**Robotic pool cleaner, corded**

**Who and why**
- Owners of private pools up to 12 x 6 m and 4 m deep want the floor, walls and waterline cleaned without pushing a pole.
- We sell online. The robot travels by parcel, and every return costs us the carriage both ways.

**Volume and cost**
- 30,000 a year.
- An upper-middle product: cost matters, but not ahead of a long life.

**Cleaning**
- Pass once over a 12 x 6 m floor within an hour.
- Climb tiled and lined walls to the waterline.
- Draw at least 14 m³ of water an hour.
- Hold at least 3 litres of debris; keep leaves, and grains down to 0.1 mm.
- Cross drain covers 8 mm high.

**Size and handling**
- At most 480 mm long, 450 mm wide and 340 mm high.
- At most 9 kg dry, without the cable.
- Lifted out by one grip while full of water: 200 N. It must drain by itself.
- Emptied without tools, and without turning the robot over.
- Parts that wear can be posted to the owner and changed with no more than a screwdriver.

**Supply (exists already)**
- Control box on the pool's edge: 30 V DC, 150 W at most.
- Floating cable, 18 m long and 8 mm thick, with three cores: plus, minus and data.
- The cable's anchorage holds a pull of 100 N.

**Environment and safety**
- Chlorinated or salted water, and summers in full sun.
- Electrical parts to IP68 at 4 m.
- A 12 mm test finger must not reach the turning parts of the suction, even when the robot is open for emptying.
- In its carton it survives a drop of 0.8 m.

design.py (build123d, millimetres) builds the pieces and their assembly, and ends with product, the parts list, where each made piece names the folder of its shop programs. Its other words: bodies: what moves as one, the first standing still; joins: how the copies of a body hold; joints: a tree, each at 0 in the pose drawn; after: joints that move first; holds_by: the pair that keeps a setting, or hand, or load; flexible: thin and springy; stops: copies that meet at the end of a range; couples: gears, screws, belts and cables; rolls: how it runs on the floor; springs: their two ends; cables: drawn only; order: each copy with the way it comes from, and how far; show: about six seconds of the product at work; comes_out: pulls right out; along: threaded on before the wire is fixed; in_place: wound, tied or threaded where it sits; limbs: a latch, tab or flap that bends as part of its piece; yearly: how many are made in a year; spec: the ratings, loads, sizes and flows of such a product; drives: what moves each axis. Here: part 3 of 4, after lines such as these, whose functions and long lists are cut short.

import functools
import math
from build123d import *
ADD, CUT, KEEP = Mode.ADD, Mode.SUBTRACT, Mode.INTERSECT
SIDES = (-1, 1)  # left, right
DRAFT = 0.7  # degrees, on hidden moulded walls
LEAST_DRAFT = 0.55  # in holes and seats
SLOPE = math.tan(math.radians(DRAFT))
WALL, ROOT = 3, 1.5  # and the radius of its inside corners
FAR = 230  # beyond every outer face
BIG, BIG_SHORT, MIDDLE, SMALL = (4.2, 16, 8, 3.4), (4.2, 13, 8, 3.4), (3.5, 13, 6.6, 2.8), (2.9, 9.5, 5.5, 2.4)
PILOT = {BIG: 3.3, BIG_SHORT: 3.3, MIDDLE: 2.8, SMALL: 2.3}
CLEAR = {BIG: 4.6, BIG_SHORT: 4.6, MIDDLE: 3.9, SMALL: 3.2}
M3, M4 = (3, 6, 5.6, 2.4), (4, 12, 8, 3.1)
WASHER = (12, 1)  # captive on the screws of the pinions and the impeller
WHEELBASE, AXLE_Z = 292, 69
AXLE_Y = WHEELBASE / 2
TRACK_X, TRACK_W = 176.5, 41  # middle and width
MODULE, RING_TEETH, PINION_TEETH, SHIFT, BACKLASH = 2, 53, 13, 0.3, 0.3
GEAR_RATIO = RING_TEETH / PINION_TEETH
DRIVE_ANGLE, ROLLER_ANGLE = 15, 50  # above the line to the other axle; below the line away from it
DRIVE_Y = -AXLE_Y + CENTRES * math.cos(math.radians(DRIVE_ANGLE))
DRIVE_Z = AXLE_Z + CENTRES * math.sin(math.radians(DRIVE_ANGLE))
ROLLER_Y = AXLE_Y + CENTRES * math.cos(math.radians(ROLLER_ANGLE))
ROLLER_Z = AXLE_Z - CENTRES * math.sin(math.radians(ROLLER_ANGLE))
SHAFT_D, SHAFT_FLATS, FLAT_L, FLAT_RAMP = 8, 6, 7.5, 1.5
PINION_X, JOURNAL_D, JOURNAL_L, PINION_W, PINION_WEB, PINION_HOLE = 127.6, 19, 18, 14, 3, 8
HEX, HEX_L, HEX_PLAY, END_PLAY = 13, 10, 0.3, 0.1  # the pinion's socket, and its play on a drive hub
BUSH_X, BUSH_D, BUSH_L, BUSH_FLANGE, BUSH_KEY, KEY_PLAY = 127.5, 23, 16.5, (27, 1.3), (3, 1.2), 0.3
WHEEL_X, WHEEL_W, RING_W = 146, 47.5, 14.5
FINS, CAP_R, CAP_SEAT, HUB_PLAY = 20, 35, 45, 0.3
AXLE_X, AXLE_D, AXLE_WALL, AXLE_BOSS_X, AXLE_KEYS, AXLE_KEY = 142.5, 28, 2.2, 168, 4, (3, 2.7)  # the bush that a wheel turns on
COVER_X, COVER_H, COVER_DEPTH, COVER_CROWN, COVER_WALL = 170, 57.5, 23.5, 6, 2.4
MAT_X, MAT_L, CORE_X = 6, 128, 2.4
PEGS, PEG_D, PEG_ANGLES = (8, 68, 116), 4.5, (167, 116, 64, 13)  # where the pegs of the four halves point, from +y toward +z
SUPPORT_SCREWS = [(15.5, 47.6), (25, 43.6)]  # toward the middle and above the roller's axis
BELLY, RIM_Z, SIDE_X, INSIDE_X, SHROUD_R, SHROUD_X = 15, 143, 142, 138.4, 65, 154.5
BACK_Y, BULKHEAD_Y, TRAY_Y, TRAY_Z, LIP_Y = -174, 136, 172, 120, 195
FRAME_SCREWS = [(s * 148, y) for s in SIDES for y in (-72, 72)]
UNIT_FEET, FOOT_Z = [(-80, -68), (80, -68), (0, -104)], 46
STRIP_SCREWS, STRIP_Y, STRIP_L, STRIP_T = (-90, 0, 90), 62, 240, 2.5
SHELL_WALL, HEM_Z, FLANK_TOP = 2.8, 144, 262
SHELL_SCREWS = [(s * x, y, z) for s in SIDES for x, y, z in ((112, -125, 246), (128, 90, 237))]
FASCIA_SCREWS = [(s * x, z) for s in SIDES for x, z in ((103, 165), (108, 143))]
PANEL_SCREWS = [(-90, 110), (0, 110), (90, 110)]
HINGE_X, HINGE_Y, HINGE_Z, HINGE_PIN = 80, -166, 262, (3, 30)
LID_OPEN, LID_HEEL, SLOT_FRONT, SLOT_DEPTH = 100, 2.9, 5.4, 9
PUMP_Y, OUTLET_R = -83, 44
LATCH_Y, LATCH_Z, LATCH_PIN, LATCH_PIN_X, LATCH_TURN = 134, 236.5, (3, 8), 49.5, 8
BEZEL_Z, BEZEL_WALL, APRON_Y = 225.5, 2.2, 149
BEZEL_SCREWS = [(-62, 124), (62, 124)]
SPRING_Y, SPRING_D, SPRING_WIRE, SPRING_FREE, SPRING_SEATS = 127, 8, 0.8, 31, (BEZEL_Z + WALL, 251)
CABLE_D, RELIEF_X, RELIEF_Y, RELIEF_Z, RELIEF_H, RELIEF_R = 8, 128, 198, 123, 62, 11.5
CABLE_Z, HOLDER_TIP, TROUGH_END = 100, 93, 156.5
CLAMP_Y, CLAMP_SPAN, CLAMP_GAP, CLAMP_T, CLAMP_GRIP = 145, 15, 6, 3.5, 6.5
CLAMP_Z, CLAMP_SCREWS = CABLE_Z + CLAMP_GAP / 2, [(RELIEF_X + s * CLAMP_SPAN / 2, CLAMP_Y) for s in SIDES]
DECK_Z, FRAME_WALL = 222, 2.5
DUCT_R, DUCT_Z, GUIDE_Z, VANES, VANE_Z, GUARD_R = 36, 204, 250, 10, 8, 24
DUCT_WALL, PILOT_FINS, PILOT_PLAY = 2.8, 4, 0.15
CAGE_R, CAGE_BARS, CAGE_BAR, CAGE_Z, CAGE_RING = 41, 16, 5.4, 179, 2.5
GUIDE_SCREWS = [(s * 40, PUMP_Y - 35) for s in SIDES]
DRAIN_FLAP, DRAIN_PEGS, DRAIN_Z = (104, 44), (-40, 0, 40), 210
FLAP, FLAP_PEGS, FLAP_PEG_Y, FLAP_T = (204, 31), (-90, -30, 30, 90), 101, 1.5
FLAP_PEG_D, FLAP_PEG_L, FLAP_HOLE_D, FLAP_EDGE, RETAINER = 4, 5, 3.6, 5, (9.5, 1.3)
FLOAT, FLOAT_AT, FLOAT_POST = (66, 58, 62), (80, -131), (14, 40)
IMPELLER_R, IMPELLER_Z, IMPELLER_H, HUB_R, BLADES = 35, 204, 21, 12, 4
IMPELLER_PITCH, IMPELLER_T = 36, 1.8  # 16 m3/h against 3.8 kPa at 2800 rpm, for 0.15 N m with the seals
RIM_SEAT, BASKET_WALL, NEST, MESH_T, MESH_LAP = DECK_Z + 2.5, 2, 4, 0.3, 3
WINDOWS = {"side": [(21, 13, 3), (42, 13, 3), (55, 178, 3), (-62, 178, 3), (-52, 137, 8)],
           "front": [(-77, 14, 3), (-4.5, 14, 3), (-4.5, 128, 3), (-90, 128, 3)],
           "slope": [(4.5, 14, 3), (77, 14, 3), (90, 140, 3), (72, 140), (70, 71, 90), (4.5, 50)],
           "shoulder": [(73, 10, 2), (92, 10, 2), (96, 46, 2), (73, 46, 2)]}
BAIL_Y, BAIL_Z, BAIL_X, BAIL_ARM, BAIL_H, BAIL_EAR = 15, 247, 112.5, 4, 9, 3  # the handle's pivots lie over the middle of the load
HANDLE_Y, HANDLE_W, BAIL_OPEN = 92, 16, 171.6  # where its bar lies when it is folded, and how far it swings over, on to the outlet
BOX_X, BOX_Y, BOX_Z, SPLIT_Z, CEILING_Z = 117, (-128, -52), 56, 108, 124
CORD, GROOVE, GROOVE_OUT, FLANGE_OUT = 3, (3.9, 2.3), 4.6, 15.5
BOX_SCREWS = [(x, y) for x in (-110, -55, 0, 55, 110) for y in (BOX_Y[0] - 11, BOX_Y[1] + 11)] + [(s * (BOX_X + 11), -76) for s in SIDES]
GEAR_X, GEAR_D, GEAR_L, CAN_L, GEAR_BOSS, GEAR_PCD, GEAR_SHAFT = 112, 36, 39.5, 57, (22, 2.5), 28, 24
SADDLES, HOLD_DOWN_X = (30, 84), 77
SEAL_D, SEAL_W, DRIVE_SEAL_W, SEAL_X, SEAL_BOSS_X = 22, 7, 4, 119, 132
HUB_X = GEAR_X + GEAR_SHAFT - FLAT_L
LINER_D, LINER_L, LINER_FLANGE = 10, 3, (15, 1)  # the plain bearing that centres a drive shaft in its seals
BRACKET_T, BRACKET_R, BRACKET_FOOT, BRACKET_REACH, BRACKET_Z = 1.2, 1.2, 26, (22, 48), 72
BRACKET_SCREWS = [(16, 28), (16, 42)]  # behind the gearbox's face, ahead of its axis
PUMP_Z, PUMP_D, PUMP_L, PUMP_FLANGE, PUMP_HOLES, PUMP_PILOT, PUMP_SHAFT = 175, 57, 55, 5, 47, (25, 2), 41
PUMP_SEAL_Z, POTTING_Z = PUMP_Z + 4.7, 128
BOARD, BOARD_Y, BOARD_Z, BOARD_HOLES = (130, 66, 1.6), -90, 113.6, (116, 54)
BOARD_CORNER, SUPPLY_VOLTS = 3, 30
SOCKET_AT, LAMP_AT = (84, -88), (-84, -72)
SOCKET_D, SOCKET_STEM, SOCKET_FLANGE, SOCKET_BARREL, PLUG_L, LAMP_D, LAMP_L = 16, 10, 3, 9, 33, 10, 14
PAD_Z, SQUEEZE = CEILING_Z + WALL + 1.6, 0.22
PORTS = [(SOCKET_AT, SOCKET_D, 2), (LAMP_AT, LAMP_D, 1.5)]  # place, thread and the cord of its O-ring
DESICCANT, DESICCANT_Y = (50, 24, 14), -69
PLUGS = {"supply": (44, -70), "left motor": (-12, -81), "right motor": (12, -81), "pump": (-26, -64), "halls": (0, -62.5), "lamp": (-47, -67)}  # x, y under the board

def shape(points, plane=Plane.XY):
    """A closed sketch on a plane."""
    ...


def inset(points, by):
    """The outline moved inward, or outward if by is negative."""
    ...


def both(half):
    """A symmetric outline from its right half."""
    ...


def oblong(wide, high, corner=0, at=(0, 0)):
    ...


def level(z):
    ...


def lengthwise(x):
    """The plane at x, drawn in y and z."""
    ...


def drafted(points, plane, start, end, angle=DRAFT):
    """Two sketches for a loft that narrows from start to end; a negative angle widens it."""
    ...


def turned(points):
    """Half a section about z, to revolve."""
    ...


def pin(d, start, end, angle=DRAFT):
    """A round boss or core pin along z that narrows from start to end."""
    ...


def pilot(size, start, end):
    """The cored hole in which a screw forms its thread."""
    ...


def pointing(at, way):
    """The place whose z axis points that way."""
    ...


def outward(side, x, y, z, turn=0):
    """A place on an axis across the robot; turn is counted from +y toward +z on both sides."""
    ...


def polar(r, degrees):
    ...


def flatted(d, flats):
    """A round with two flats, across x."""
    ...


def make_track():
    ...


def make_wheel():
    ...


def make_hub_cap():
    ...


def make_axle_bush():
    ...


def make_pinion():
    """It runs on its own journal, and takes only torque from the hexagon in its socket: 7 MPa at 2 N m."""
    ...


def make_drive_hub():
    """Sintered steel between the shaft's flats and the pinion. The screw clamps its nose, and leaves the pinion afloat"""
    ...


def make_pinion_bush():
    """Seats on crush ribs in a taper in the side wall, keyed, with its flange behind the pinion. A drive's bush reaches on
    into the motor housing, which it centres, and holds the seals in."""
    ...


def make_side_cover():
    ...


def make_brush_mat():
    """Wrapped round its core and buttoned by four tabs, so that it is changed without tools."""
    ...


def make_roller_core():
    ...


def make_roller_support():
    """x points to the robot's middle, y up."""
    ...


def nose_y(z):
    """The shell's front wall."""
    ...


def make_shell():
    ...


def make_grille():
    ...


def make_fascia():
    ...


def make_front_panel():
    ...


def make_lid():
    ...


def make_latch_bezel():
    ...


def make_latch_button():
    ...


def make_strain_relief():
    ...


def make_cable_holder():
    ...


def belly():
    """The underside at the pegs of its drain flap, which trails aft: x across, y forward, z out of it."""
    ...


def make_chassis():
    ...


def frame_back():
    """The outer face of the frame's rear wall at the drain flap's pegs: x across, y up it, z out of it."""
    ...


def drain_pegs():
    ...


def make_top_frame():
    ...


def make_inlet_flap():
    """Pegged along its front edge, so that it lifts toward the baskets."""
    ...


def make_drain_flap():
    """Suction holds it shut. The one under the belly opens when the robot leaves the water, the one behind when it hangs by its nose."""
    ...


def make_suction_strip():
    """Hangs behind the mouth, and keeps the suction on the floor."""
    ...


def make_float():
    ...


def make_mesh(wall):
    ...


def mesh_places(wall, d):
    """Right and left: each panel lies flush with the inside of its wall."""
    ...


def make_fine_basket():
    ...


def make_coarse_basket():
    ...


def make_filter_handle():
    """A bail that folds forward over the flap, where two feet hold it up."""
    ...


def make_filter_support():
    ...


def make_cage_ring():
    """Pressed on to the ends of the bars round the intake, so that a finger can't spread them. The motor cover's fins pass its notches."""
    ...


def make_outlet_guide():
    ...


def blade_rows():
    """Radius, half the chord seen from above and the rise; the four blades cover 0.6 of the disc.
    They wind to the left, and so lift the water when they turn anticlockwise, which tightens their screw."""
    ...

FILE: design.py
def make_impeller():
    t, middle, seat = IMPELLER_T / 2, IMPELLER_H / 2, PUMP_Z + PUMP_SHAFT - IMPELLER_Z
    with BuildPart() as blade:
        loft([shape([(c, middle - h / 2 - t * k), (-c, middle + h / 2 - t * k), (-c, middle + h / 2 + t * k), (c, middle - h / 2 + t * k)], lengthwise(r)) for r, c, h in blade_rows() for k in [math.hypot(1, h / 2 / c)]])
        Cylinder(IMPELLER_R, 3 * IMPELLER_H, mode=KEEP)
    with BuildPart() as impeller:
        add([pin(2 * HUB_R, middle, end) for end in (0, IMPELLER_H)])
        with PolarLocations(0, BLADES, 45):
            add(blade.part)
        loft(drafted(flatted(SHAFT_D + 0.25, SHAFT_FLATS + 0.25), level, seat - FLAT_L, seat, LEAST_DRAFT), ruled=True, mode=CUT)
        revolve(turned([(0, 0), (HUB_R - 2.5, 0), (HUB_R - 2.7, seat - 1), (6.8, seat - 1), (6.6, seat - FLAT_L), (0, seat - FLAT_L)]), Axis.Z, mode=CUT)
        revolve(turned([(0, seat), (2.2, seat), (2.2, seat + WALL), (HUB_R - 2.9, seat + WALL), (HUB_R - 2.7, IMPELLER_H), (0, IMPELLER_H)]), Axis.Z, mode=CUT)
    return impeller.part


# The sealed motor unit

def box_plan(by):
    """The housing's mouth, or by outside it."""
    return oblong(2 * (BOX_X + by), BOX_Y[1] - BOX_Y[0] + 2 * by, 6 + by, (0, sum(BOX_Y) / 2))


def box_body(by):
    with BuildPart() as body:
        loft([shape(box_plan(by + (z - DRIVE_Z) * SLOPE), level(z)) for z in (BOX_Z + WALL - by, SPLIT_Z)], ruled=True)
        y, z = BOX_Y[0] - by * 1.41, BOX_Z + WALL  # clears the roller's arch
        extrude(shape([(y - 10, z + 21), (y + 21, z - 10), (y - 10, z - 10)], lengthwise(0)), FAR, both=True, mode=CUT)
        fillet([edge for face in body.faces() if face.normal_at().Z < -0.5 for edge in face.edges()], ROOT + by)
    return body.part


def bracket_screws(s):
    return [(s * (GEAR_X - behind), DRIVE_Y + ahead) for behind, ahead in BRACKET_SCREWS]


def seal_seat(s):
    """The bore for a drive shaft's two seals and the pinion's bush, with its lead-in, and the liner's hole behind it."""
    r, bush, liner, seals, end = SEAL_D / 2 - 0.05, BUSH_D / 2, LINER_D / 2 - 0.02, SEAL_X + 2 * DRIVE_SEAL_W, SEAL_BOSS_X
    profile = [(0, BOX_X - 1), (liner, BOX_X - 1), (liner, SEAL_X), (r, SEAL_X), (r, seals - 0.4), (bush - 0.05, seals + 0.6), (bush, end - 0.8), (bush + 0.4, end), (0, end)]
    return Solid.revolve(turned(profile), 360, Axis.Z).moved(outward(s, 0, DRIVE_Y, DRIVE_Z))


def make_motor_housing():
    wide, deep = GROOVE
    with BuildPart() as saddles:  # with the liners they bear the gearmotors in line with their seals; the brackets take only the torque
        for x in (s * x for s in SIDES for x in SADDLES):
            loft(drafted(oblong(2.4, GEAR_D + 4, at=(x, DRIVE_Y - 2.5)), level, BOX_Z, DRIVE_Z - GEAR_D / 4), ruled=True)
        with Locations(outward(1, 0, DRIVE_Y, DRIVE_Z)):
            Cylinder(GEAR_D / 2 + 0.1, 2 * BOX_X, mode=CUT)
        add(box_body(1), mode=KEEP)
    with BuildPart() as housing:
        add(box_body(WALL))
        loft([shape(box_plan(by), level(SPLIT_Z - down)) for down, by in ((4.5, 1), (4.2, FLANGE_OUT - 0.1), (0, FLANGE_OUT))], ruled=True)
        with Locations(BOX_SCREWS):
            add(pin(7.6, SPLIT_Z - 4, SPLIT_Z - 12))
        with Locations(UNIT_FEET):
            add(pin(9, BOX_Z + 1, FOOT_Z))
        with Locations([outward(s, 0, DRIVE_Y, DRIVE_Z) for s in SIDES]):
            add(pin(BUSH_D + 6, BOX_X + 1, SEAL_BOSS_X))
        add(box_body(0), mode=CUT)
        add(saddles.part)
        with Locations([p for s in SIDES for p in bracket_screws(s)]):
            add(pin(8.4, BOX_Z + 1, BRACKET_Z))
            add(pilot(MIDDLE, BRACKET_Z, BOX_Z + WALL), mode=CUT)
        pocket = oblong(*DESICCANT[:2], 3, (0, DESICCANT_Y))  # squeezes the sachet
        loft(drafted(inset(pocket, -2), level, BOX_Z + WALL, BOX_Z + 14), ruled=True)
        loft(drafted(inset(pocket, 0.3), level, BOX_Z + WALL, BOX_Z + 14, -DRAFT), ruled=True, mode=CUT)
        with BuildSketch(level(SPLIT_Z)):  # O-ring groove, for a cord of 3
            add(shape(box_plan(GROOVE_OUT + wide / 2)))
            add(shape(box_plan(GROOVE_OUT - wide / 2)), mode=CUT)
        extrude(amount=-deep, mode=CUT)
        with Locations(BOX_SCREWS):
            add(pilot(MIDDLE, SPLIT_Z, SPLIT_Z - 12), mode=CUT)
        with Locations(UNIT_FEET):
            add(pilot(BIG, FOOT_Z, BOX_Z + 0.8), mode=CUT)
        add([seal_seat(s) for s in SIDES], mode=CUT)
    return housing.part


def pump_screws():
    return [(a * PUMP_HOLES / 2, PUMP_Y + b * PUMP_HOLES / 2) for a in SIDES for b in SIDES]


def board_screws():
    return [(a * BOARD_HOLES[0] / 2, BOARD_Y + b * BOARD_HOLES[1] / 2) for a in SIDES for b in SIDES]


def cover_body(by):
    with BuildPart() as body:
        loft(drafted(box_plan(by), level, SPLIT_Z, CEILING_Z + by), ruled=True)
        fillet(body.faces().sort_by(Axis.Z)[-1].edges(), ROOT + by)
        loft(drafted(oblong(PUMP_D + 3.6 + 2 * by, PUMP_D + 3.6 + 2 * by, 5 + by, (0, PUMP_Y)), level, CEILING_Z - 1, PUMP_Z + by), ruled=True)
    return body.part

def pump_seal_seat():
    r, top = SEAL_D / 2 - 0.05, PUMP_SEAL_Z + 2 * SEAL_W + 0.4
    return Solid.revolve(turned([(0, PUMP_SEAL_Z), (r - 0.13, PUMP_SEAL_Z), (r, top - 0.8), (r + 0.4, top), (0, top)]), 360, Axis.Z).moved(Pos(0, PUMP_Y, 0))


def make_motor_cover():
    spigot, deep, r = PUMP_PILOT[0] / 2 + 0.05, PUMP_PILOT[1] + 0.2, DUCT_R + DUCT_WALL + PILOT_PLAY
    with BuildPart() as fin:  # these clasp the top frame's duct: they centre it on the impeller, and lead the track motors' reaction into it
        loft(drafted(oblong(r, WALL, at=(r, 0)), level, PUMP_Z + 1, DUCT_Z + 7), ruled=True)
        revolve(turned([(r - 8, PUMP_Z + 1), (r + 3.9, PUMP_Z + 1), (r + 3.4, DUCT_Z + 7), (r + 2, DUCT_Z + 7), (r + 0.06, DUCT_Z + 3), (r - 0.02, DUCT_Z - 1.5), (r - 7.8, PUMP_Z + 14)]), Axis.Z, mode=KEEP)
    with BuildPart() as cover:
        add(cover_body(WALL))
        with Locations((0, PUMP_Y)), PolarLocations(0, PILOT_FINS, 45):
            add(fin.part)
        extrude(shape(box_plan(FLANGE_OUT), level(SPLIT_Z)), WALL)
        with Locations(pump_screws()):
            add(pin(9, PUMP_Z, PUMP_Z + 14.5))
        with Locations((0, PUMP_Y)):
            add(pin(SEAL_D + 7.5, PUMP_Z, PUMP_SEAL_Z + 2 * SEAL_W + 0.4))
        add(cover_body(0), mode=CUT)
        for s in SIDES:  # these keep the gearmotors in their saddles
            loft(drafted(oblong(2.6, 9, at=(s * HOLD_DOWN_X, DRIVE_Y)), level, CEILING_Z + 1, DRIVE_Z + GEAR_D / 2 + 0.3), ruled=True)
        with Locations(board_screws()):
            add(pin(6.6, CEILING_Z + 1, BOARD_Z))
            add(pilot(SMALL, BOARD_Z, CEILING_Z - 0.5), mode=CUT)
        with Locations(pump_screws()):
            add(pilot(BIG, PUMP_Z, PUMP_Z + 12.3), mode=CUT)
        with Locations((0, PUMP_Y)):
            add(Solid.revolve(turned([(0, PUMP_Z), (spigot + 0.4, PUMP_Z), (spigot, PUMP_Z + 0.4), (spigot, PUMP_Z + deep), (5, PUMP_Z + deep), (5, PUMP_SEAL_Z), (0, PUMP_SEAL_Z)]), 360, Axis.Z), mode=CUT)
        add(pump_seal_seat(), mode=CUT)
        with Locations([(x, y, SPLIT_Z) for x, y in BOX_SCREWS]):
            Cylinder(CLEAR[MIDDLE] / 2, 2 * WALL, mode=CUT)
        for at, d, cord in PORTS:
            groove, floor = d + 2.6 * cord, PAD_Z - cord * (1 - SQUEEZE)
            with Locations(at):
                add(pin(groove + 4.6, CEILING_Z + 1, PAD_Z))
                add([pin(groove, PAD_Z, floor, 0), pin(d + 0.2, floor, CEILING_Z, 0)], mode=CUT)
    return cover.part


def make_motor_bracket(side):
    """Built round the gearbox's face: z runs along the shaft, x forward, and the foot lies at the bottom."""
    t, r, (near, far), drop = BRACKET_T, BRACKET_R, BRACKET_REACH, DRIVE_Z - BRACKET_Z
    with BuildPart() as bracket:
        extrude(shape([(u, side * v, *k) for u, v, *k in bracket_plate()]), t)
        top = side * (t + r - drop)
        bend = [(top, 0), (top, t), (side * -drop, t, r + t - 0.001), (side * -drop, -BRACKET_FOOT), (side * (t - drop), -BRACKET_FOOT), (side * (t - drop), 0, r - 0.001)]
        extrude(shape(bend, lengthwise(near)), far - near)
        Cylinder(GEAR_BOSS[0] / 2 + 0.05, 4 * t, mode=CUT)
        with Locations([(*polar(GEAR_PCD / 2, 45 + 90 * k), 0) for k in range(4)]):
            Cylinder(1.6, 4 * t, mode=CUT)
        with Locations([pointing((ahead, side * -drop, -behind), (0, 1, 0)) for behind, ahead in BRACKET_SCREWS]):
            Cylinder(CLEAR[MIDDLE] / 2, 4 * t, mode=CUT)
    return bracket.part


def bracket_plate():
    """The upright part of a bracket, with a relief beside the bend."""
    half, (near, far) = GEAR_D / 2 - 2, BRACKET_REACH
    root = BRACKET_T + BRACKET_R - DRIVE_Z + BRACKET_Z
    return [(-half, -half, 9), (half + 2, -half, 3), (half + 2, root + 2, 1.5), (near, root + 2, 1.5), (near, root), (far, root), (far, root + 9, 3), (half, half, 6), (-half, half, 9)]


def make_left_motor_bracket():
    return make_motor_bracket(-1)


def make_right_motor_bracket():
    return make_motor_bracket(1)


def make_control_board():
    with BuildPart() as board:
        with BuildSketch():
            RectangleRounded(*BOARD[:2], BOARD_CORNER)
            with GridLocations(*BOARD_HOLES, 2, 2):
                Circle(CLEAR[SMALL] / 2, mode=CUT)
        extrude(amount=BOARD[2])
    return board.part


# Bought parts

def make_screw(size, washer=None):
    """Pan head with a cross recess; a thread-forming screw is pointed. A captive washer lies under the head."""
    (d, long, head, high), (wide, thick) = size, washer or (0, 0)
    tip = [(0, -long), (0.1 * d, -long), (d / 2, 0.8 * d - long)] if size in PILOT else [(0, -long), (0.39 * d, -long), (d / 2, 0.12 * d - long)]
    with BuildPart() as screw:
        revolve(turned([*tip, (d / 2, 0), (head / 2, 0), (head / 2, high / 2), (0.44 * head, 0.8 * high, "arc"), (0.31 * head, high), (0, high)]), Axis.Z)
        with BuildSketch(level(high)):
            Rectangle(head / 2, d / 5)
            Rectangle(d / 5, head / 2)
        extrude(amount=-high / 2, mode=CUT)
        if washer:
            add(pin(wide, -thick, 0, 0))
    return screw.part


def make_tube(outer, inner, long):
    with BuildPart() as tube:
        with BuildSketch():
            Circle(outer / 2)
            Circle(inner / 2, mode=CUT)
        extrude(amount=long)
    return tube.part


def make_latch_spring():
    return make_tube(SPRING_D, SPRING_D - 2 * SPRING_WIRE, SPRING_SEATS[1] - SPRING_SEATS[0])


def make_dowel(size):
    # A grooved pin; its ridges stand out to 3.2 and bite into their seat, but are left off
    with BuildPart() as dowel:
        add(pin(size[0], 0, size[1], 0))
        chamfer(dowel.edges().filter_by(GeomType.CIRCLE), size[0] / 10)
    return dowel.part


def make_gearbox():
    with BuildPart() as box:
        add([pin(GEAR_D, 0, -GEAR_L, 0), pin(GEAR_BOSS[0], 0, GEAR_BOSS[1], 0)])
        with PolarLocations(GEAR_PCD / 2, 4, 45):
            Cylinder(M3[0] / 2, 14, mode=CUT)
        Cylinder(SHAFT_D / 2 + 0.1, 14, mode=CUT)
    return box.part


def make_gearmotor_can():
    end = -GEAR_L - CAN_L
    with BuildPart() as can:
        add(pin(GEAR_D - 0.2, -GEAR_L, end, 0))
        fillet(can.edges().group_by(Axis.Z)[0], 1)
        add(pin(11.5, end, end - 2, 0))  # rear bearing
        with Locations([(s * 11.8, 0, end - 2.5) for s in SIDES]):
            Box(0.5, 3.2, 7)  # terminals
    return can.part


def make_shaft(long, inside):
    """A motor's stainless shaft, tapped. Its tapered end and the ramps behind its two flats ease the seals' lips on."""
    r, flat, root = SHAFT_D / 2, SHAFT_FLATS / 2, long - FLAT_L
    with BuildPart() as shaft:
        revolve(turned([(0, -inside), (r, -inside), (r, long - 1.5), (flat + 0.2, long), (0, long)]), Axis.Z)
        extrude(shape(both([(r + 0.1, -inside), (r + 0.1, root - FLAT_RAMP), (flat, root), (flat, long)]), Plane.XZ), SHAFT_D, both=True, mode=KEEP)
        add(pin(M4[0], long, long - 11, 0), mode=CUT)
    return shaft.part


def make_shaft_liner():
    """Flanged plain bearing 8 x 10 x 3."""
    (flange, thick), bore = LINER_FLANGE, SHAFT_D / 2 + 0.03
    with BuildPart() as liner:
        revolve(turned([(bore, 0.3 - thick), (bore + 0.3, -thick), (flange / 2, -thick), (flange / 2, 0), (LINER_D / 2, 0), (LINER_D / 2, LINER_L - thick - 0.3), (LINER_D / 2 - 0.2, LINER_L - thick), (bore, LINER_L - thick)]), Axis.Z)
    return liner.part


def make_pump_motor():
    with BuildPart() as motor:
        with BuildSketch():
            RectangleRounded(PUMP_D, PUMP_D, 5)
            with GridLocations(PUMP_HOLES, PUMP_HOLES, 2, 2):
                Circle(2.4, mode=CUT)
        extrude(amount=-PUMP_FLANGE)
        add([pin(PUMP_D - 0.4, -PUMP_FLANGE, -PUMP_L, 0), pin(PUMP_PILOT[0], 0, PUMP_PILOT[1], 0)])
        add(pin(SHAFT_D + 0.2, PUMP_PILOT[1], -PUMP_L + 5, 0), mode=CUT)
    return motor.part


def make_potting():
    """Poured round the pump motor while the cover lies upside down. It leads the motor's 12 W to the wet tower, at 1 W/K."""
    top = PUMP_Z - PUMP_FLANGE
    with BuildPart() as potting:
        add(cover_body(0))
        add(pin(FAR, POTTING_Z, top, 0).moved(Pos(0, PUMP_Y)), mode=KEEP)
        add(make_pump_motor().moved(Pos(0, PUMP_Y, PUMP_Z)), mode=CUT)
        add(pin(2 * SHAFT_D, POTTING_Z, top, 0).moved(Pos(0, PUMP_Y)), mode=CUT)
        with Locations(pump_screws()):
            add(pin(BIG[2], top, top - BIG[3], 0), mode=CUT)
    return potting.part


def make_shaft_seal(w):
    """Rotary shaft seal 8 x 22, w wide; its open side is +z."""
    r, h = SHAFT_D / 2, (SEAL_D - SHAFT_D) / 2
    ring = [(0.93, 0), (1, 0.1), (1, 0.9), (0.93, 1), (0.76, 1), (0.72, 0.95), (0.72, 0.28)]
    lip = [(0.3, 0.28), (0.25, 0.42), (0.3, 0.56), (0.3, 0.76), (0.36, 0.8), (0.36, 0.88), (0.3, 0.95), (0.23, 0.95), (0, 0.72), (0.205, 0.28), (0.22, 0)]
    with BuildPart() as seal:
        revolve(turned([(r + a * h, b * w) for a, b in ring] + [(r + a * w, b * w) for a, b in lip]), Axis.Z)
    return seal.part


def make_housing_o_ring():
    path = shape(box_plan(GROOVE_OUT)).outer_wire()
    with BuildPart() as ring:
        with BuildSketch(Plane(path @ 0, z_dir=path % 0)):
            Circle(CORD / 2)
        sweep(path=path)
    return ring.part


def make_o_ring(bore, cord):
    with BuildPart() as ring:
        Torus((bore + cord) / 2, cord / 2)
    return ring.part


def make_retainer():
    """Push-on washer; its teeth bite into a peg."""
    (outer, high), r = RETAINER, FLAP_PEG_D / 2 - 0.15
    with BuildPart() as washer:
        revolve(turned([(outer / 2, 0), (outer / 2, 0.25), (outer / 2 - 1, 0.25), (r, high), (r, high - 0.3), (outer / 2 - 1.1, 0)]), Axis.Z)
    return washer.part


def make_nut(flats, bore, high):
    with BuildPart() as nut:
        with BuildSketch():
            RegularPolygon(flats / 2, 6, major_radius=False)
            Circle(bore / 2, mode=CUT)
        extrude(amount=high)
    return nut.part


def make_supply_socket():
    """Sealed panel socket, M16 x 1.5, with three contacts; the panel's face is z = 0."""
    top = SOCKET_FLANGE + SOCKET_BARREL
    with BuildPart() as socket:
        add([pin(SOCKET_D, -SOCKET_STEM, top, 0), make_nut(24, SOCKET_D - 1, SOCKET_FLANGE)])
        with Locations((0, 0, top)), PolarLocations(3.5, 3):
            Cylinder(1, 2 * SOCKET_BARREL, mode=CUT)
    return socket.part


def make_supply_plug():
    """The floating cable's plug, with its locking ring and its gland."""
    r, bore = SOCKET_D / 2, CABLE_D / 2 + 0.05
    with BuildPart() as body:
        revolve(turned([(r, 0), (11, 0), (11, 13, 1), (9, 13), (9, PLUG_L - 7), (8.2, PLUG_L - 3, "arc"), (6, PLUG_L), (bore, PLUG_L), (bore, 15), (0, 15), (0, SOCKET_BARREL), (r, SOCKET_BARREL)]), Axis.Z)
        with Locations((0, 0, 19)):
            add(make_nut(19, SOCKET_D, 5.5))
    return body.part


def make_lamp():
    """Sealed panel LED, M10, with its lens up."""
    with BuildPart() as lamp:
        revolve(turned([(0, -LAMP_L), (4, -LAMP_L), (4, -10), (LAMP_D / 2, -10), (LAMP_D / 2, 0), (8, 0), (8, 2), (4, 2.5), (2.6, 4.8, "arc"), (0, 5.6)]), Axis.Z)
    return lamp.part


def make_desiccant():
    with BuildPart() as bag:
        Box(*DESICCANT, align=(Align.CENTER, Align.CENTER, Align.MIN))
        fillet(bag.edges(), 3)
    return bag.part


# Where things stand

def meshed(angle, near=0):
    """How far a pinion at that angle in a ring is turned: the position in mesh that is closest to near."""
    turn, tooth = angle * (1 - GEAR_RATIO), 360 / PINION_TEETH
    return turn + round((near - turn) / tooth) * tooth


def clocked(angle, near):
    """How far a roller's pinion and its core are turned: in mesh, on the hexagon, and with the pegs closest to near."""
    fits = [meshed(angle, near + 60 * k) for k in range(6)]
    k = min(range(6), key=lambda k: abs(fits[k] - 60 * k - near))
    return fits[k], fits[k] - 60 * k


def down(x, y, z):
    """A screw that is driven from above."""
    return Location((x, y, z))


def up(x, y, z):
    return pointing((x, y, z), (0, 0, -1))


WHEELS = [(s, end * AXLE_Y) for end in SIDES for s in SIDES]  # rear left, rear right, front left, front right
DRIVES = [(s, DRIVE_Y, DRIVE_Z, meshed(DRIVE_ANGLE)) for s in SIDES]
PINION_TURNS, CORE_TURNS = zip(*(clocked(180 + ROLLER_ANGLE if y < 0 else -ROLLER_ANGLE, near) for (_, y), near in zip(WHEELS, PEG_ANGLES)))
ROLLERS = [(s, math.copysign(ROLLER_Y, y), ROLLER_Z, turn) for (s, y), turn in zip(WHEELS, PINION_TURNS)]
PINION_SEAT, IMPELLER_SEAT = PINION_X + HEX_L + PINION_WEB + WASHER[1], PUMP_Z + PUMP_SHAFT + WALL + WASHER[1]
PLUG_Z = PAD_Z + SOCKET_FLANGE
RINGS = [Location((*at, PAD_Z - cord * (1 - SQUEEZE) / 2)) for at, _, cord in PORTS]

if __name__ == "__main__":
    big, big_short, middle, small, m3 = (make_screw(size) for size in (BIG, BIG_SHORT, MIDDLE, SMALL, M3))
    shaft_screw, roller_screw = make_screw(M4, WASHER), make_screw(MIDDLE, WASHER)
    track, wheel, hub_cap, axle_bush, side_cover = make_track(), make_wheel(), make_hub_cap(), make_axle_bush(), make_side_cover()
    pinion, pinion_bush, mat, core, support = make_pinion(), make_pinion_bush(), make_brush_mat(), make_roller_core(), make_roller_support()
    gearbox, can, gear_shaft, drive_hub, liner = make_gearbox(), make_gearmotor_can(), make_shaft(GEAR_SHAFT, 7), make_drive_hub(), make_shaft_liner()
    seal, drive_seal, drain_flap, retainer = make_shaft_seal(SEAL_W), make_shaft_seal(DRIVE_SEAL_W), make_drain_flap(), make_retainer()
    foam, hinge_pin, latch_pin, meshes = make_float(), make_dowel(HINGE_PIN), make_dowel(LATCH_PIN), {wall: make_mesh(wall) for wall in WINDOWS}
    assembly = Compound(children=[
        Location() * make_chassis(),  # Chassis-1
        Location() * make_top_frame(),  # Top frame-1
        Location() * make_shell(),  # Shell-1
        Location() * make_grille(),  # Grille-1
        Location() * make_fascia(),  # Fascia-1
        Location() * make_front_panel(),  # Front panel-1
        Location() * make_lid(),  # Lid-1
        Location() * make_latch_bezel(),  # Latch bezel-1
        Location() * make_latch_button(),  # Latch button-1
        Location((0, SPRING_Y, SPRING_SEATS[0])) * make_latch_spring(),  # Latch spring-1
        *[outward(s, LATCH_PIN_X, LATCH_Y, LATCH_Z) * latch_pin for s in SIDES],  # Latch pin
        *[outward(s, HINGE_X - HINGE_PIN[1] / 2, HINGE_Y, HINGE_Z) * hinge_pin for s in SIDES],  # Hinge pin
        Location((RELIEF_X, RELIEF_Y, RELIEF_Z)) * make_strain_relief(),  # Strain relief-1
        Location((RELIEF_X, RELIEF_Y, 0)) * make_cable_holder(),  # Cable holder-1
        *[outward(s, TRACK_X, 0, AXLE_Z) * track for s in SIDES],  # Track
        *[outward(s, WHEEL_X, y, AXLE_Z) * wheel for s, y in WHEELS],  # Wheel
        *[outward(s, WHEEL_X + CAP_SEAT, y, AXLE_Z) * hub_cap for s, y in WHEELS],  # Hub cap
        *[outward(s, AXLE_X, y, AXLE_Z) * axle_bush for s, y in WHEELS],  # Axle bush
        *[outward(s, COVER_X, 0, AXLE_Z, 90 - 90 * s) * side_cover for s in SIDES],  # Side cover
        *[outward(s, PINION_X, y, z, turn) * pinion for s, y, z, turn in DRIVES + ROLLERS],  # Pinion
        *[outward(s, HUB_X, y, z, turn) * drive_hub for s, y, z, turn in DRIVES],  # Drive hub
        *[outward(s, BUSH_X, y, z) * pinion_bush for s, y, z, _ in DRIVES + ROLLERS],  # Pinion bush
        *[outward(s, CORE_X, y, z, turn) * core for (s, y, z, _), turn in zip(ROLLERS, CORE_TURNS)],  # Roller core
        *[outward(s, MAT_X, y, z, turn) * mat for (s, y, z, _), turn in zip(ROLLERS, CORE_TURNS)],  # Brush mat
        *[outward(-end, 0, end * ROLLER_Y, ROLLER_Z, 90 + 90 * end) * support for end in SIDES],  # Roller support
        Location((0, STRIP_Y, BELLY)) * make_suction_strip(),  # Suction strip-1
        Location((0, FLAP_PEG_Y, DECK_Z)) * make_inlet_flap(),  # Inlet flap-1
        *[seat.location * drain_flap for seat in (frame_back(), belly())],  # Drain flap
        *[Location((x, FLAP_PEG_Y, DECK_Z + FLAP_T)) * retainer for x in FLAP_PEGS],  # Flap retainer
        *[peg * Pos(0, 0, FLAP_T + 0.3) * retainer for peg in drain_pegs()],  # Flap retainer
        *[belly().location * Pos(x, 0, FLAP_T) * retainer for x in DRAIN_PEGS],  # Flap retainer
        *[Location((s * FLOAT_AT[0], FLOAT_AT[1], DECK_Z - FRAME_WALL)) * foam for s in SIDES],  # Float
        Location() * make_filter_support(),  # Filter support-1
        Location() * make_fine_basket(),  # Fine basket-1
        Location() * make_coarse_basket(),  # Coarse basket-1
        Location() * make_filter_handle(),  # Filter handle-1
        *[outward(s, BAIL_X - LATCH_PIN[1], BAIL_Y, BAIL_Z) * latch_pin for s in SIDES],  # Handle pin
        *[place * meshes["side"] for place in mesh_places("side", 0)],  # Fine side mesh
        *[place * meshes["front"] for place in mesh_places("front", 0)],  # Fine front mesh
        *[place * meshes["slope"] for place in mesh_places("slope", 0)],  # Fine slope mesh
        *[place * meshes["shoulder"] for place in mesh_places("shoulder", 0)],  # Fine shoulder mesh
        *[place * meshes["side"] for place in mesh_places("side", NEST)],  # Coarse side mesh
        *[place * meshes["front"] for place in mesh_places("front", NEST)],  # Coarse front mesh
        *[place * meshes["slope"] for place in mesh_places("slope", NEST)],  # Coarse slope mesh
        *[place * meshes["shoulder"] for place in mesh_places("shoulder", NEST)],  # Coarse shoulder mesh
        Location((0, PUMP_Y, CAGE_Z)) * make_cage_ring(),  # Cage ring-1
        Location((0, PUMP_Y, DECK_Z)) * make_outlet_guide(),  # Outlet guide-1
        Location((0, PUMP_Y, IMPELLER_Z)) * make_impeller(),  # Impeller-1
        Location() * make_motor_housing(),  # Motor housing-1
        Location() * make_motor_cover(),  # Motor cover-1
        Location((0, 0, SPLIT_Z - GROOVE[1] + CORD / 2)) * make_housing_o_ring(),  # Housing O-ring-1
        outward(-1, GEAR_X, DRIVE_Y, DRIVE_Z) * make_left_motor_bracket(),  # Left motor bracket-1
        outward(1, GEAR_X, DRIVE_Y, DRIVE_Z) * make_right_motor_bracket(),  # Right motor bracket-1
        *[outward(s, GEAR_X, y, z) * gearbox for s, y, z, _ in DRIVES],  # Track gearbox
        *[outward(s, GEAR_X, y, z, 45 - 45 * s) * can for s, y, z, _ in DRIVES],  # Track motor
        *[outward(s, GEAR_X, y, z, turn) * gear_shaft for s, y, z, turn in DRIVES],  # Track motor shaft
        Location((0, PUMP_Y, PUMP_Z)) * make_pump_motor(),  # Pump motor-1
        Location((0, PUMP_Y, PUMP_Z)) * make_shaft(PUMP_SHAFT, PUMP_L - 6),  # Pump motor shaft-1
        Location() * make_potting(),  # Potting-1
        *[outward(s, BOX_X - 0.1, y, z) * liner for s, y, z, _ in DRIVES],  # Shaft liner
        *[outward(s, SEAL_X + k * DRIVE_SEAL_W, y, z) * drive_seal for k in range(2) for s, y, z, _ in DRIVES],  # Drive seal
        *[Location((0, PUMP_Y, PUMP_SEAL_Z + k * SEAL_W)) * seal for k in range(2)],  # Shaft seal
        Location((0, BOARD_Y, BOARD_Z), (0, 180, 0)) * make_control_board(),  # Control board-1
        Location((*SOCKET_AT, PAD_Z)) * make_supply_socket(),  # Supply socket-1
        RINGS[0] * make_o_ring(*PORTS[0][1:]),  # Socket O-ring-1
        up(*SOCKET_AT, CEILING_Z) * make_nut(22, SOCKET_D, 5),  # Socket nut-1
        Location((*SOCKET_AT, PLUG_Z)) * make_supply_plug(),  # Supply plug-1
        Location((*LAMP_AT, PAD_Z)) * make_lamp(),  # Filter lamp-1
        RINGS[1] * make_o_ring(*PORTS[1][1:]),  # Lamp O-ring-1
        up(*LAMP_AT, CEILING_Z) * make_nut(13, LAMP_D, 3),  # Lamp nut-1
        Location((0, DESICCANT_Y, BOX_Z + WALL)) * make_desiccant(),  # Desiccant-1
        *[outward(s, GEAR_X + BRACKET_T, y + polar(GEAR_PCD / 2, a)[0], z + polar(GEAR_PCD / 2, a)[1]) * m3 for s, y, z, _ in DRIVES for a in range(45, 360, 90)],  # Gearbox screw
        *[down(x, y, BRACKET_Z + BRACKET_T) * middle for s in SIDES for x, y in bracket_screws(s)],  # Bracket screw
        *[up(x, y, PUMP_Z - PUMP_FLANGE) * big for x, y in pump_screws()],  # Pump screw
        *[up(x, y, BOARD_Z - BOARD[2]) * small for x, y in board_screws()],  # Board screw
        *[down(x, y, SPLIT_Z + WALL) * middle for x, y in BOX_SCREWS],  # Cover screw
        *[up(x, y, FOOT_Z - WALL) * big_short for x, y in UNIT_FEET],  # Unit screw
        *[outward(s, PINION_SEAT + END_PLAY, y, z) * shaft_screw for s, y, z, _ in DRIVES],  # Shaft screw
        down(0, PUMP_Y, IMPELLER_SEAT) * shaft_screw,  # Shaft screw-3
        *[outward(s, PINION_SEAT, y, z) * roller_screw for s, y, z, _ in ROLLERS],  # Roller screw
        *[down(0, end * (ROLLER_Y - u), ROLLER_Z + seat) * big for end in SIDES for u, seat in SUPPORT_SCREWS],  # Support screw
        *[outward(s, AXLE_BOSS_X + 2.5, y, AXLE_Z) * big for s, y in WHEELS],  # Axle screw
        *[up(x, STRIP_Y, BELLY - STRIP_T) * middle for x in STRIP_SCREWS],  # Strip screw
        *[down(x, y, CLAMP_Z + CLAMP_T) * small for x, y in CLAMP_SCREWS],  # Clamp screw
        *[down(x, y, RIM_Z + WALL) * big for x, y in FRAME_SCREWS],  # Frame screw
        *[down(x, y, GUIDE_Z + 2.5) * middle for x, y in GUIDE_SCREWS],  # Guide screw
        *[down(x, y, z + SHELL_WALL) * big for x, y, z in SHELL_SCREWS],  # Shell screw
        *[pointing((x, nose_y(z) - SHELL_WALL, z), (0, -1, 0)) * big for x, z in FASCIA_SCREWS + PANEL_SCREWS],  # Nose screw
        *[up(x, y, BEZEL_Z) * middle for x, y in BEZEL_SCREWS],  # Bezel screw
    ])


def copies(name, *numbers):
    return [f"{name}-{n}" for n in numbers]


def made(name, material, finish, **more):
    return {name: {"folder": name.lower().replace(" ", "_"), "material": material, "finish": finish, **more}}


def tapping(size, *names):
    return {name: {"bought": f"TAPPING {size[0]}x{size[1]}", "finish": "stainless steel"} for name in names}


def thread(d, pitch, start, end, at=(0, 0), male=False):
    return {"male": male, "d": d, "pitch": pitch, "from": [*at, start], "to": [*at, end]}


def put(what, way=(0, 0, 1), travel=40):
    return {"put": [what] if isinstance(what, str) else what, "from": list(way), "travel": travel}


def hinge(name, at, axis=(1, 0, 0), on="frame", **more):
    return {"name": name, "type": "hinge", "on": on, "moves": name, "at": list(at), "axis": list(axis), **more}


def flap(name, copy, size, seat, opens):
    """The water lifts a flap off its seat; it bends beside its retainers."""
    root = seat.from_local_coords((0, -FLAP_EDGE, FLAP_T / 2))
    return {"name": name, "of": copy, "box": [[-size[0], -size[1], -1], [size[0], -FLAP_EDGE, 3]], "at": list(root), "axis": list(-seat.x_dir), "range": [0, opens]}


def lead(d, finish, *points):
    return {"d": d, "finish": finish, "through": [["frame", list(at), list(way)] for at, way in points]}


def plug(name, shift=0):
    """The end of a lead, where it goes up into its socket on the board."""
    return (PLUGS[name][0] + shift, PLUGS[name][1], BOARD_Z - BOARD[2] - 1), UP


def motor_leads(s):
    """From a track motor's two terminals to its socket, 200 long: they are plugged in while the cover lies beside the housing, and then lie in a loop."""
    x = s * (GEAR_X - GEAR_L - CAN_L - 4)
    for k, colour in zip(SIDES, ("red plastic", "black plastic")):
        at = (x, DRIVE_Y + 11.8 * k * (s > 0), DRIVE_Z + 11.8 * k * (s < 0))
        way, z = (0, 1, 0) if s < 0 else (0, 0, -1), DRIVE_Z + k
        loop = [((s * 28, -85, z), (s, 0, 0)), ((s * 70, -84, z), (s, 0, 0)), ((s * 78, -76, z), AHEAD), ((s * 70, -68, z), (-s, 0, 0)), ((s * 28, -74, z + 3), (-s, -0.3, 0.2))]
        yield lead(1.4, colour, (at, way), ((x + k * 1.25, DRIVE_Y + 14 + 5 * (k * s > 0), DRIVE_Z + (k * 6 if s < 0 else k * 3 - 8)), (s * 0.4, 1, 0)), *loop, plug(HAND[s] + " motor", k * 1.25))


def gearmotor_steps(k, s):
    unit = [f"Track gearbox-{k}", f"Track motor-{k}", f"Track motor shaft-{k}"]
    slide = GEAR_X + GEAR_SHAFT - BOX_X + LINER_FLANGE[1] + 0.6
    return [put(f"Shaft liner-{k}", (-s, 0, 0), 10), put(f"Drive seal-{k}", (s, 0, 0)), put(f"Drive seal-{k + 2}", (s, 0, 0)),
            {"group": HAND[s] + " gearmotor", "steps": [{"put": unit}, put(HAND[s].title() + " motor bracket-1", (s, 0, 0)), put(copies("Gearbox screw", *range(4 * k - 3, 4 * k + 1)), (s, 0, 0))]},
            {"put": [f"@{HAND[s]} gearmotor"], "path": [[-s * slide, 0, 0], [0, 0, 70]]},
            put(copies("Bracket screw", 2 * k - 1, 2 * k), UP, 60)]


def roller_steps(k, end):
    halves = (2 * k - 1, 2 * k)
    dressed = [{"group": f"roller half {n}", "steps": [{"put": [f"Roller core-{n}"]}, {"put": [f"Brush mat-{n}"], "in_place": "wound"}]} for n in halves]
    return [*dressed, {"group": END[end] + " roller", "steps": [{"put": [f"Roller support-{k}"]}, *(put(f"@roller half {n}", (s, 0, 0), 20) for n, s in zip(halves, SIDES))]},
            put(f"@{END[end]} roller", DOWN, 100), put(copies("Support screw", *halves), UP, 150)]


def side_steps(k, s):
    out, two, three = (s, 0, 0), (k, k + 2), (k, k + 2, k + 4)
    wheels = [{"group": f"wheel {n}", "steps": [{"put": [f"Wheel-{n}"]}, put(f"Axle bush-{n}", out, 70)]} for n in two]  # the stub axle guides a wheel before its teeth meet the pinions'
    return [put(copies("Pinion bush", *three), out), put(f"Drive hub-{k}", out), put(copies("Pinion", *three), out, 50), put(f"Shaft screw-{k}", out), put(copies("Roller screw", *two), out),
            *wheels, *(put(f"@wheel {n}", out) for n in two), put(copies("Axle screw", *two), out, 70), put(copies("Hub cap", *two), out, 20),
            {"put": [f"Track-{k}"], "in_place": "wound"},  # it is stretched over the wheels' teeth
            put(f"Side cover-{k}", out, 80)]


def basket_meshes(stage):
    return [f"{stage} {wall} mesh-{k}" for wall in WINDOWS for k in (1, 2)]


UP, DOWN, AHEAD, ASTERN = (0, 0, 1), (0, 0, -1), (0, 1, 0), (0, -1, 0)
HAND, END = {-1: "left", 1: "right"}, {-1: "rear", 1: "front"}
INLET_RETAINERS, DRAIN_RETAINERS, BELLY_RETAINERS = copies("Flap retainer", 1, 2, 3, 4), copies("Flap retainer", 5, 6, 7), copies("Flap retainer", 8, 9, 10)
NUMBERED = list(zip((1, 2), SIDES))
CORNERS = [f"{HAND[s]} {END[end]}" for end in SIDES for s in SIDES]
NAVY, BLACK, SILVER = "#1b2340 plastic", "#1c1c1e plastic", "#c9c9cc paint"
STAINLESS = {"material": "stainless steel 316", "finish": "stainless steel"}
# The motors are ordered with stainless shafts that are tapped, and long enough to pass their seals.
GEARMOTOR = "planetary gear motor 36 mm, 24 V, 110 rpm, 1.5 N m, 1 A, stainless shaft 8 x 24 with two flats, tapped M4"
PUMP_MOTOR = "brushless DC motor 57 mm, 30 V 2.7 A, 2800 rpm, 0.2 N m, ball bearings 608, 3.3 V Hall sensors, 10k thermistor, stainless shaft 8 with two flats, tapped M4"
SEAL = "rotary shaft seal 8 x 22 x {}, FKM, stainless steel 316 spring, packed with silicone grease"  # two in a row on every shaft, with grease between them
LAMP = "sealed panel LED lamp 10 mm, blue, 3 V 20 mA, IP68"
GEAR_RPM, GEAR_TORQUE, GEAR_PEAK, MESH_LOSS = 110, 1.5, 2, 0.85  # the peak is set by the drivers' current limit

product = {
    "name": "Robotic pool cleaner",
    "yearly": 30000,
    "pieces": {
        **made("Chassis", "ABS", BLACK), **made("Top frame", "ABS", BLACK), **made("Shell", "ASA", NAVY), **made("Grille", "ASA", BLACK),
        **made("Fascia", "ABS", SILVER, inside=NAVY), **made("Front panel", "ASA", NAVY), **made("Lid", "PC", "#34373a translucent plastic"),
        **made("Latch bezel", "ASA", "#3a3c40 plastic"), **made("Latch button", "ABS", SILVER), **made("Latch spring", "stainless steel 316", "stainless steel"),
        **made("Strain relief", "TPU", BLACK), **made("Cable holder", "ASA", BLACK),
        **made("Track", "TPU", "#242426 plastic"), **made("Wheel", "acetal (POM)", BLACK), **made("Hub cap", "ASA", BLACK), **made("Axle bush", "HDPE", "white plastic"),
        **made("Side cover", "ASA", "#28282a plastic"), **made("Pinion", "acetal (POM)", "white plastic"), **made("Pinion bush", "HDPE", BLACK), **made("Drive hub", "sintered stainless steel", "stainless steel"),
        **made("Roller core", "PP-GF30", BLACK), **made("Brush mat", "TPE", "#c4c0be plastic", set=True), **made("Roller support", "acetal (POM)", BLACK),
        **made("Suction strip", "TPE", "grey plastic"), **made("Inlet flap", "silicone", "grey rubber"), **made("Drain flap", "rubber EPDM", "black rubber"), **made("Float", "foam", "white foam"),
        **made("Filter support", "PP", "#55575a plastic"), **made("Fine basket", "PP", "#55575a plastic"), **made("Coarse basket", "PP", "#55575a plastic"), **made("Filter handle", "PP-GF30", "#55575a plastic"),
        # woven polyester: 60 um in the fine basket, 150 um in the coarse one
        **{f"{stage} {wall} mesh": {"folder": f"{wall}_mesh", "material": "fabric", "finish": "white fabric"} for stage in ("Fine", "Coarse") for wall in WINDOWS},
        **made("Cage ring", "PP", BLACK), **made("Outlet guide", "ABS", BLACK), **made("Impeller", "PP-GF30", BLACK), **made("Motor housing", "PP-GF30", "#303236 plastic"), **made("Motor cover", "PP-GF30", "#303236 plastic"),
        **made("Left motor bracket", "galvanised steel DX51D", "zinc steel"), **made("Right motor bracket", "galvanised steel DX51D", "zinc steel"), **made("Control board", "FR4", "green"),
        "Track gearbox": {"bought": GEARMOTOR, "material": "steel and zinc", "finish": "steel", "grams": 182, "threads": [thread(3, 0.5, 0, -7, polar(GEAR_PCD / 2, a)) for a in range(45, 360, 90)]},
        "Track motor": {"bought": GEARMOTOR, "material": "zinc steel", "finish": "grey zinc steel", "grams": 215},
        "Track motor shaft": {"bought": GEARMOTOR, **STAINLESS, "grams": 11, "threads": [thread(4, 0.7, GEAR_SHAFT, GEAR_SHAFT - 11)]},
        "Pump motor": {"bought": PUMP_MOTOR, "material": "steel and aluminium", "finish": "black steel", "grams": 615},

        "Pump motor shaft": {"bought": PUMP_MOTOR, **STAINLESS, "grams": 35, "threads": [thread(4, 0.7, PUMP_SHAFT, PUMP_SHAFT - 11)]},
        "Shaft seal": {"bought": SEAL.format(SEAL_W), "material": "rubber FKM", "finish": "black rubber", "grams": 5},
        "Drive seal": {"bought": SEAL.format(DRIVE_SEAL_W), "material": "rubber FKM", "finish": "black rubber", "grams": 3},
        "Shaft liner": {"bought": "flanged plain bearing 8 x 10 x 3, self-lubricating polymer", "material": "PA6", "finish": "grey plastic", "grams": 0.3},
        "Potting": {"bought": "thermally conductive polyurethane potting resin, 1.2 W/m K", "material": "resin", "finish": "grey plastic", "grams": 90},
        "Housing O-ring": {"bought": "O-ring 200 x 3, EPDM", "material": "rubber EPDM", "finish": "black rubber", "grams": 5},
        **{f"{name} O-ring": {"bought": f"ORING {bore}x{cord}", "finish": "black rubber"} for name, (_, bore, cord) in zip(("Socket", "Lamp"), PORTS)},
        "Supply socket": {"bought": "panel socket M16, 3 poles, keyed, 10 A, IP68", "material": "PA6", "finish": "black plastic", "grams": 7,
                          "threads": [thread(SOCKET_D, 1.5, 0, -SOCKET_STEM, male=True), thread(SOCKET_D, 1, SOCKET_FLANGE, SOCKET_FLANGE + SOCKET_BARREL, male=True)]},
        "Socket nut": {"bought": "locknut M16 x 1.5, nylon", "material": "PA6", "finish": "black plastic", "grams": 1.3, "threads": [thread(SOCKET_D, 1.5, 0, 5)]},
        "Supply plug": {"bought": "cable plug with M16 x 1 locking ring for an 8 mm cable, 3 poles, keyed, 10 A, IP68", "material": "PA6", "finish": "black plastic", "grams": 11, "threads": [thread(SOCKET_D, 1, 0, SOCKET_BARREL)]},
        "Filter lamp": {"bought": LAMP, "material": "PC", "finish": "#3080ff clear plastic", "grams": 3, "threads": [thread(10, 0.75, 0, -10, male=True)]},
        "Lamp nut": {"bought": "panel nut M10 x 0.75, nylon", "material": "PA6", "finish": "black plastic", "grams": 0.3, "threads": [thread(10, 0.75, 0, 3)]},
        "Desiccant": {"bought": "silica gel sachet 10 g", "material": "felt", "finish": "white fabric", "grams": 11},
        "Hinge pin": {"bought": "centre-grooved pin ISO 8742, 3 x 30, A4 stainless", **STAINLESS, "grams": 1.7},
        **{f"{name} pin": {"bought": "half-length grooved pin ISO 8745, 3 x 8, A4 stainless", **STAINLESS, "grams": 0.4} for name in ("Latch", "Handle")},
        "Flap retainer": {"bought": "toothed push-on washer for a 4 mm stud, A4 stainless", **STAINLESS, "grams": 0.1, "flexible": True},
        "Gearbox screw": {"bought": "ISO7045 M3x6", "finish": "stainless steel"},  # set with threadlocker
        "Shaft screw": {"bought": "pan head screw M4 x 12 with captive washer 12 x 1 and locking patch, A4 stainless", **STAINLESS, "grams": 2.9, "threads": [thread(4, 0.7, -WASHER[1], -M4[1], male=True)]},
        "Roller screw": {"bought": "thread-forming screw 3.5 x 13 with captive washer 12 x 1, A4 stainless", **STAINLESS, "grams": 2, "threads": [thread(3.5, -1.3, -WASHER[1], -MIDDLE[1], male=True)]},
        **tapping(BIG, "Pump screw", "Support screw", "Axle screw", "Frame screw", "Shell screw", "Nose screw"), **tapping(BIG_SHORT, "Unit screw"), **tapping(SMALL, "Board screw", "Clamp screw"),
        **tapping(MIDDLE, "Bracket screw", "Cover screw", "Strip screw", "Guide screw", "Bezel screw"),
    },
    "bodies": {
        "frame": ["Chassis-1"],
        **{f"{HAND[s]} pinion": [f"{name}-{k}" for name in ("Track motor shaft", "Drive hub", "Pinion", "Shaft screw")] for k, s in NUMBERED},
        **{f"{corner} wheel": [f"Wheel-{k}", f"Hub cap-{k}"] for k, corner in enumerate(CORNERS, 1)},
        **{f"{corner} roller": [f"Roller core-{k}", f"Brush mat-{k}", f"Pinion-{k + 2}", f"Roller screw-{k}"] for k, corner in enumerate(CORNERS, 1)},
        "impeller": ["Impeller-1", "Pump motor shaft-1", "Shaft screw-3"],
        "lid": ["Lid-1", "Latch bezel-1", "Latch spring-1", *copies("Latch pin", 1, 2), *copies("Bezel screw", 1, 2)],
        "latch": ["Latch button-1"],
        "filter": ["Filter support-1", "Fine basket-1", "Coarse basket-1", *basket_meshes("Fine"), *basket_meshes("Coarse")],
        "bail": ["Filter handle-1", *copies("Handle pin", 1, 2)],
    },
    "joins": [
        *([f"Hub cap-{k}", f"Wheel-{k}", "snap"] for k in range(1, 5)), *([f"Side cover-{k}", "Chassis-1", "snap"] for k in (1, 2)), ["Grille-1", "Shell-1", "snap"],
        *([f"Brush mat-{k}", f"Roller core-{k}", "press"] for k in range(1, 5)), *([f"Shaft seal-{k}", "Motor cover-1", "press"] for k in (1, 2)),
        *([name, "Motor housing-1", "press"] for name in (*copies("Drive seal", 1, 2, 3, 4), *copies("Shaft liner", 1, 2))), ["Potting-1", "Pump motor-1", "glue"],
        *([f"Hinge pin-{k}", "Shell-1", "press"] for k in (1, 2)), *([f"Latch pin-{k}", "Latch bezel-1", "press"] for k in (1, 2)), ["Strain relief-1", "Cable holder-1", "press"],
        *([f"Handle pin-{k}", "Filter handle-1", "press"] for k in (1, 2)), *([name, "Chassis-1", "press"] for name in ("Drain flap-2", *BELLY_RETAINERS)),
        *([name, "Top frame-1", "press"] for name in ("Cage ring-1", "Inlet flap-1", "Drain flap-1", "Float-1", "Float-2", *INLET_RETAINERS, *DRAIN_RETAINERS)),
        *([f"{stage} basket-1", mesh, "overmould"] for stage in ("Fine", "Coarse") for mesh in basket_meshes(stage)),
        ["Coarse basket-1", "Filter support-1", "snap"],  # the fine basket's rim is shut in between them
        ["Desiccant-1", "Motor housing-1", "press"],  # the soft sachet is stuffed into its pocket
    ],
    "joints": [
        *(hinge(f"{corner} wheel", (s * TRACK_X, y, AXLE_Z)) for corner, (s, y) in zip(CORNERS, WHEELS)),
        *(hinge(f"{HAND[s]} pinion", (s * SIDE_X, y, z)) for s, y, z, _ in DRIVES),
        *(hinge(f"{corner} roller", (s * SIDE_X, y, z)) for corner, (s, y, z, _) in zip(CORNERS, ROLLERS)),
        hinge("impeller", (0, PUMP_Y, PUMP_Z), UP),
        hinge("lid", (0, HINGE_Y, HINGE_Z), range=[0, LID_OPEN], after={"latch": LATCH_TURN}, holds_by="hand"),  # past upright, its weight keeps it on its stops
        hinge("latch", (0, LATCH_Y, LATCH_Z), on="lid", range=[0, LATCH_TURN]),
        {"name": "filter", "type": "slide", "on": "frame", "moves": "filter", "at": [0, 0, DECK_Z], "axis": list(UP), "range": [0, 250], "comes_out": True, "after": {"latch": LATCH_TURN, "lid": LID_OPEN}, "holds_by": "hand"},
        hinge("bail", (0, BAIL_Y, BAIL_Z), on="filter", range=[0, BAIL_OPEN], after={"latch": LATCH_TURN, "lid": LID_OPEN}, holds_by="hand"),
    ],
    "stops": [{"joint": "lid", "at": at, "between": ["Lid-1", "Shell-1"]} for at in (0, LID_OPEN)]
             + [{"joint": "latch", "at": at, "between": ["Latch button-1", "Latch bezel-1"]} for at in (0, LATCH_TURN)]
             + [{"joint": "bail", "at": at, "between": ["Filter handle-1", on]} for at, on in ((0, "Coarse basket-1"), (BAIL_OPEN, "Outlet guide-1"))]
             + [{"joint": "filter", "at": 0, "between": ["Filter support-1", "Top frame-1"]}],
    "couples": [
        *({"follows": f"{HAND[s]} pinion", "drive": f"{HAND[s]} rear wheel", "ratio": GEAR_RATIO, "between": [f"Pinion-{k}", f"Wheel-{k}"]} for k, s in NUMBERED),
        *({"follows": f"{HAND[s]} front wheel", "drive": f"{HAND[s]} rear wheel", "between": [f"Wheel-{k + 2}", f"Wheel-{k}"], "belt": f"Track-{k}"} for k, s in NUMBERED),
        *({"follows": f"{corner} roller", "drive": f"{corner} wheel", "ratio": GEAR_RATIO, "between": [f"Pinion-{k + 2}", f"Wheel-{k}"]} for k, corner in enumerate(CORNERS, 1)),
    ],
    "drives": [
        *({"joint": f"{HAND[s]} rear wheel", "by": [f"Track gearbox-{k}", f"Track motor shaft-{k}"], "rated": round(GEAR_TORQUE * GEAR_RATIO * MESH_LOSS, 1), "peak": round(GEAR_PEAK * GEAR_RATIO * MESH_LOSS, 1),
           "speed": round(6 * GEAR_RPM / GEAR_RATIO)} for k, s in NUMBERED),
        {"joint": "impeller", "by": ["Pump motor-1", "Pump motor shaft-1"], "rated": 0.2, "peak": 0.26, "speed": 6 * 2800},
    ],
    "rolls": {"along": list(AHEAD), "wheels": []},
    "springs": [{"copy": "Latch spring-1", "from": ["lid", [0, SPRING_Y, SPRING_SEATS[0]]], "to": ["latch", [0, SPRING_Y, SPRING_SEATS[1]]]}],
    "limbs": [flap("inlet flap", "Inlet flap-1", FLAP, Plane((0, FLAP_PEG_Y, DECK_Z)), 55), flap("drain flap", "Drain flap-1", DRAIN_FLAP, frame_back(), 25),
              flap("belly flap", "Drain flap-2", DRAIN_FLAP, belly(), 20)],
    # Supply: the control box on the pool's edge gives 30 V DC, 5 A at most, and its stop button cuts that. It, the 18 m of floating cable and its swivel are left out.
    # 30 V rail: three-core cable (plus, minus, data) > plug and socket on the motor unit > J1 > thermal fuse F1, 98 C. Each branch has a fuse that 5 A clears.
    # 3.3 V rail, 0.1 A: F2, 0.25 A > step-down converter U1, for processor U2, motion sensor U3 and the Hall sensors. Data, at 30 V level: J1 > line transceiver U4.
    # Track motors, pulsed down to 24 V, 1 A each: F3 and F4, 1.25 A > H-bridges U5 and U6, which chop at 1.3 A by their shunts > J3 and J4.
    # Pump, 2.7 A rated, 2 A in use: F5, 3.15 A > three-phase bridge U7 > J2; Hall sensors and thermistor > J5. U2 reads each phase's current, and holds it to 3.5 A.
    # U2 reads the tracks' shunts too: it stops a stalled track, a hot pump or one that runs dry, and keeps the sum under 5 A. Filter lamp: Q1 > J6. No two plugs are alike.
    "cables": [
        lead(CABLE_D, "light grey rubber", ((RELIEF_X, RELIEF_Y, RELIEF_Z + RELIEF_H), DOWN), ((RELIEF_X, RELIEF_Y, RELIEF_Z + 1), DOWN), ((RELIEF_X, RELIEF_Y - 24, CABLE_Z), ASTERN), ((RELIEF_X, BULKHEAD_Y - 6, CABLE_Z), ASTERN),
             ((126, 20, 114), (0, -1, 0.15)), ((125, -52, 184), (0, -1, 0.8)), ((109, -77, 195), (-1, -0.6, 0)), ((*SOCKET_AT, PLUG_Z + PLUG_L + 3), DOWN), ((*SOCKET_AT, PLUG_Z + 15), DOWN)),
        *(lead(2.2, colour, ((SOCKET_AT[0], SOCKET_AT[1] + k * 2.3, PAD_Z - SOCKET_STEM), DOWN), ((66, -76 + k * 2.3, 98 - 2 * k), (-1, 0.4, 0)), plug("supply", -3.96 * k)) for k, colour in zip((-1, 0, 1), ("red plastic", "black plastic", "yellow plastic"))),
        *(wire for s in SIDES for wire in motor_leads(s)),
        lead(3.6, "black plastic", ((-PUMP_D / 2 + 1, PUMP_Y, PUMP_Z - PUMP_L + 1), (-1, 0, -0.3)), ((-60, PUMP_Y, 119), (-1, 0, 0)), ((-72, PUMP_Y, 106), DOWN), ((-45, -66, 90), (1, 0.2, 0)), plug("pump")),
        lead(2.6, "grey plastic", ((PUMP_D / 2 - 1, PUMP_Y + 2, PUMP_Z - PUMP_L + 1), (1, 0, -0.3)), ((58, PUMP_Y + 12, 119), (1, 0.2, 0)), ((70, -66, 108), DOWN), ((30, -61, 88), (-1, 0, 0)), plug("halls")),
        *(lead(1.2, colour, ((LAMP_AT[0], LAMP_AT[1] + k * 1.3, PAD_Z - LAMP_L), DOWN), ((-64, -70 + k * 1.3, 99), (1, 0.1, 0)), plug("lamp", k)) for k, colour in zip(SIDES, ("red plastic", "black plastic"))),
    ],
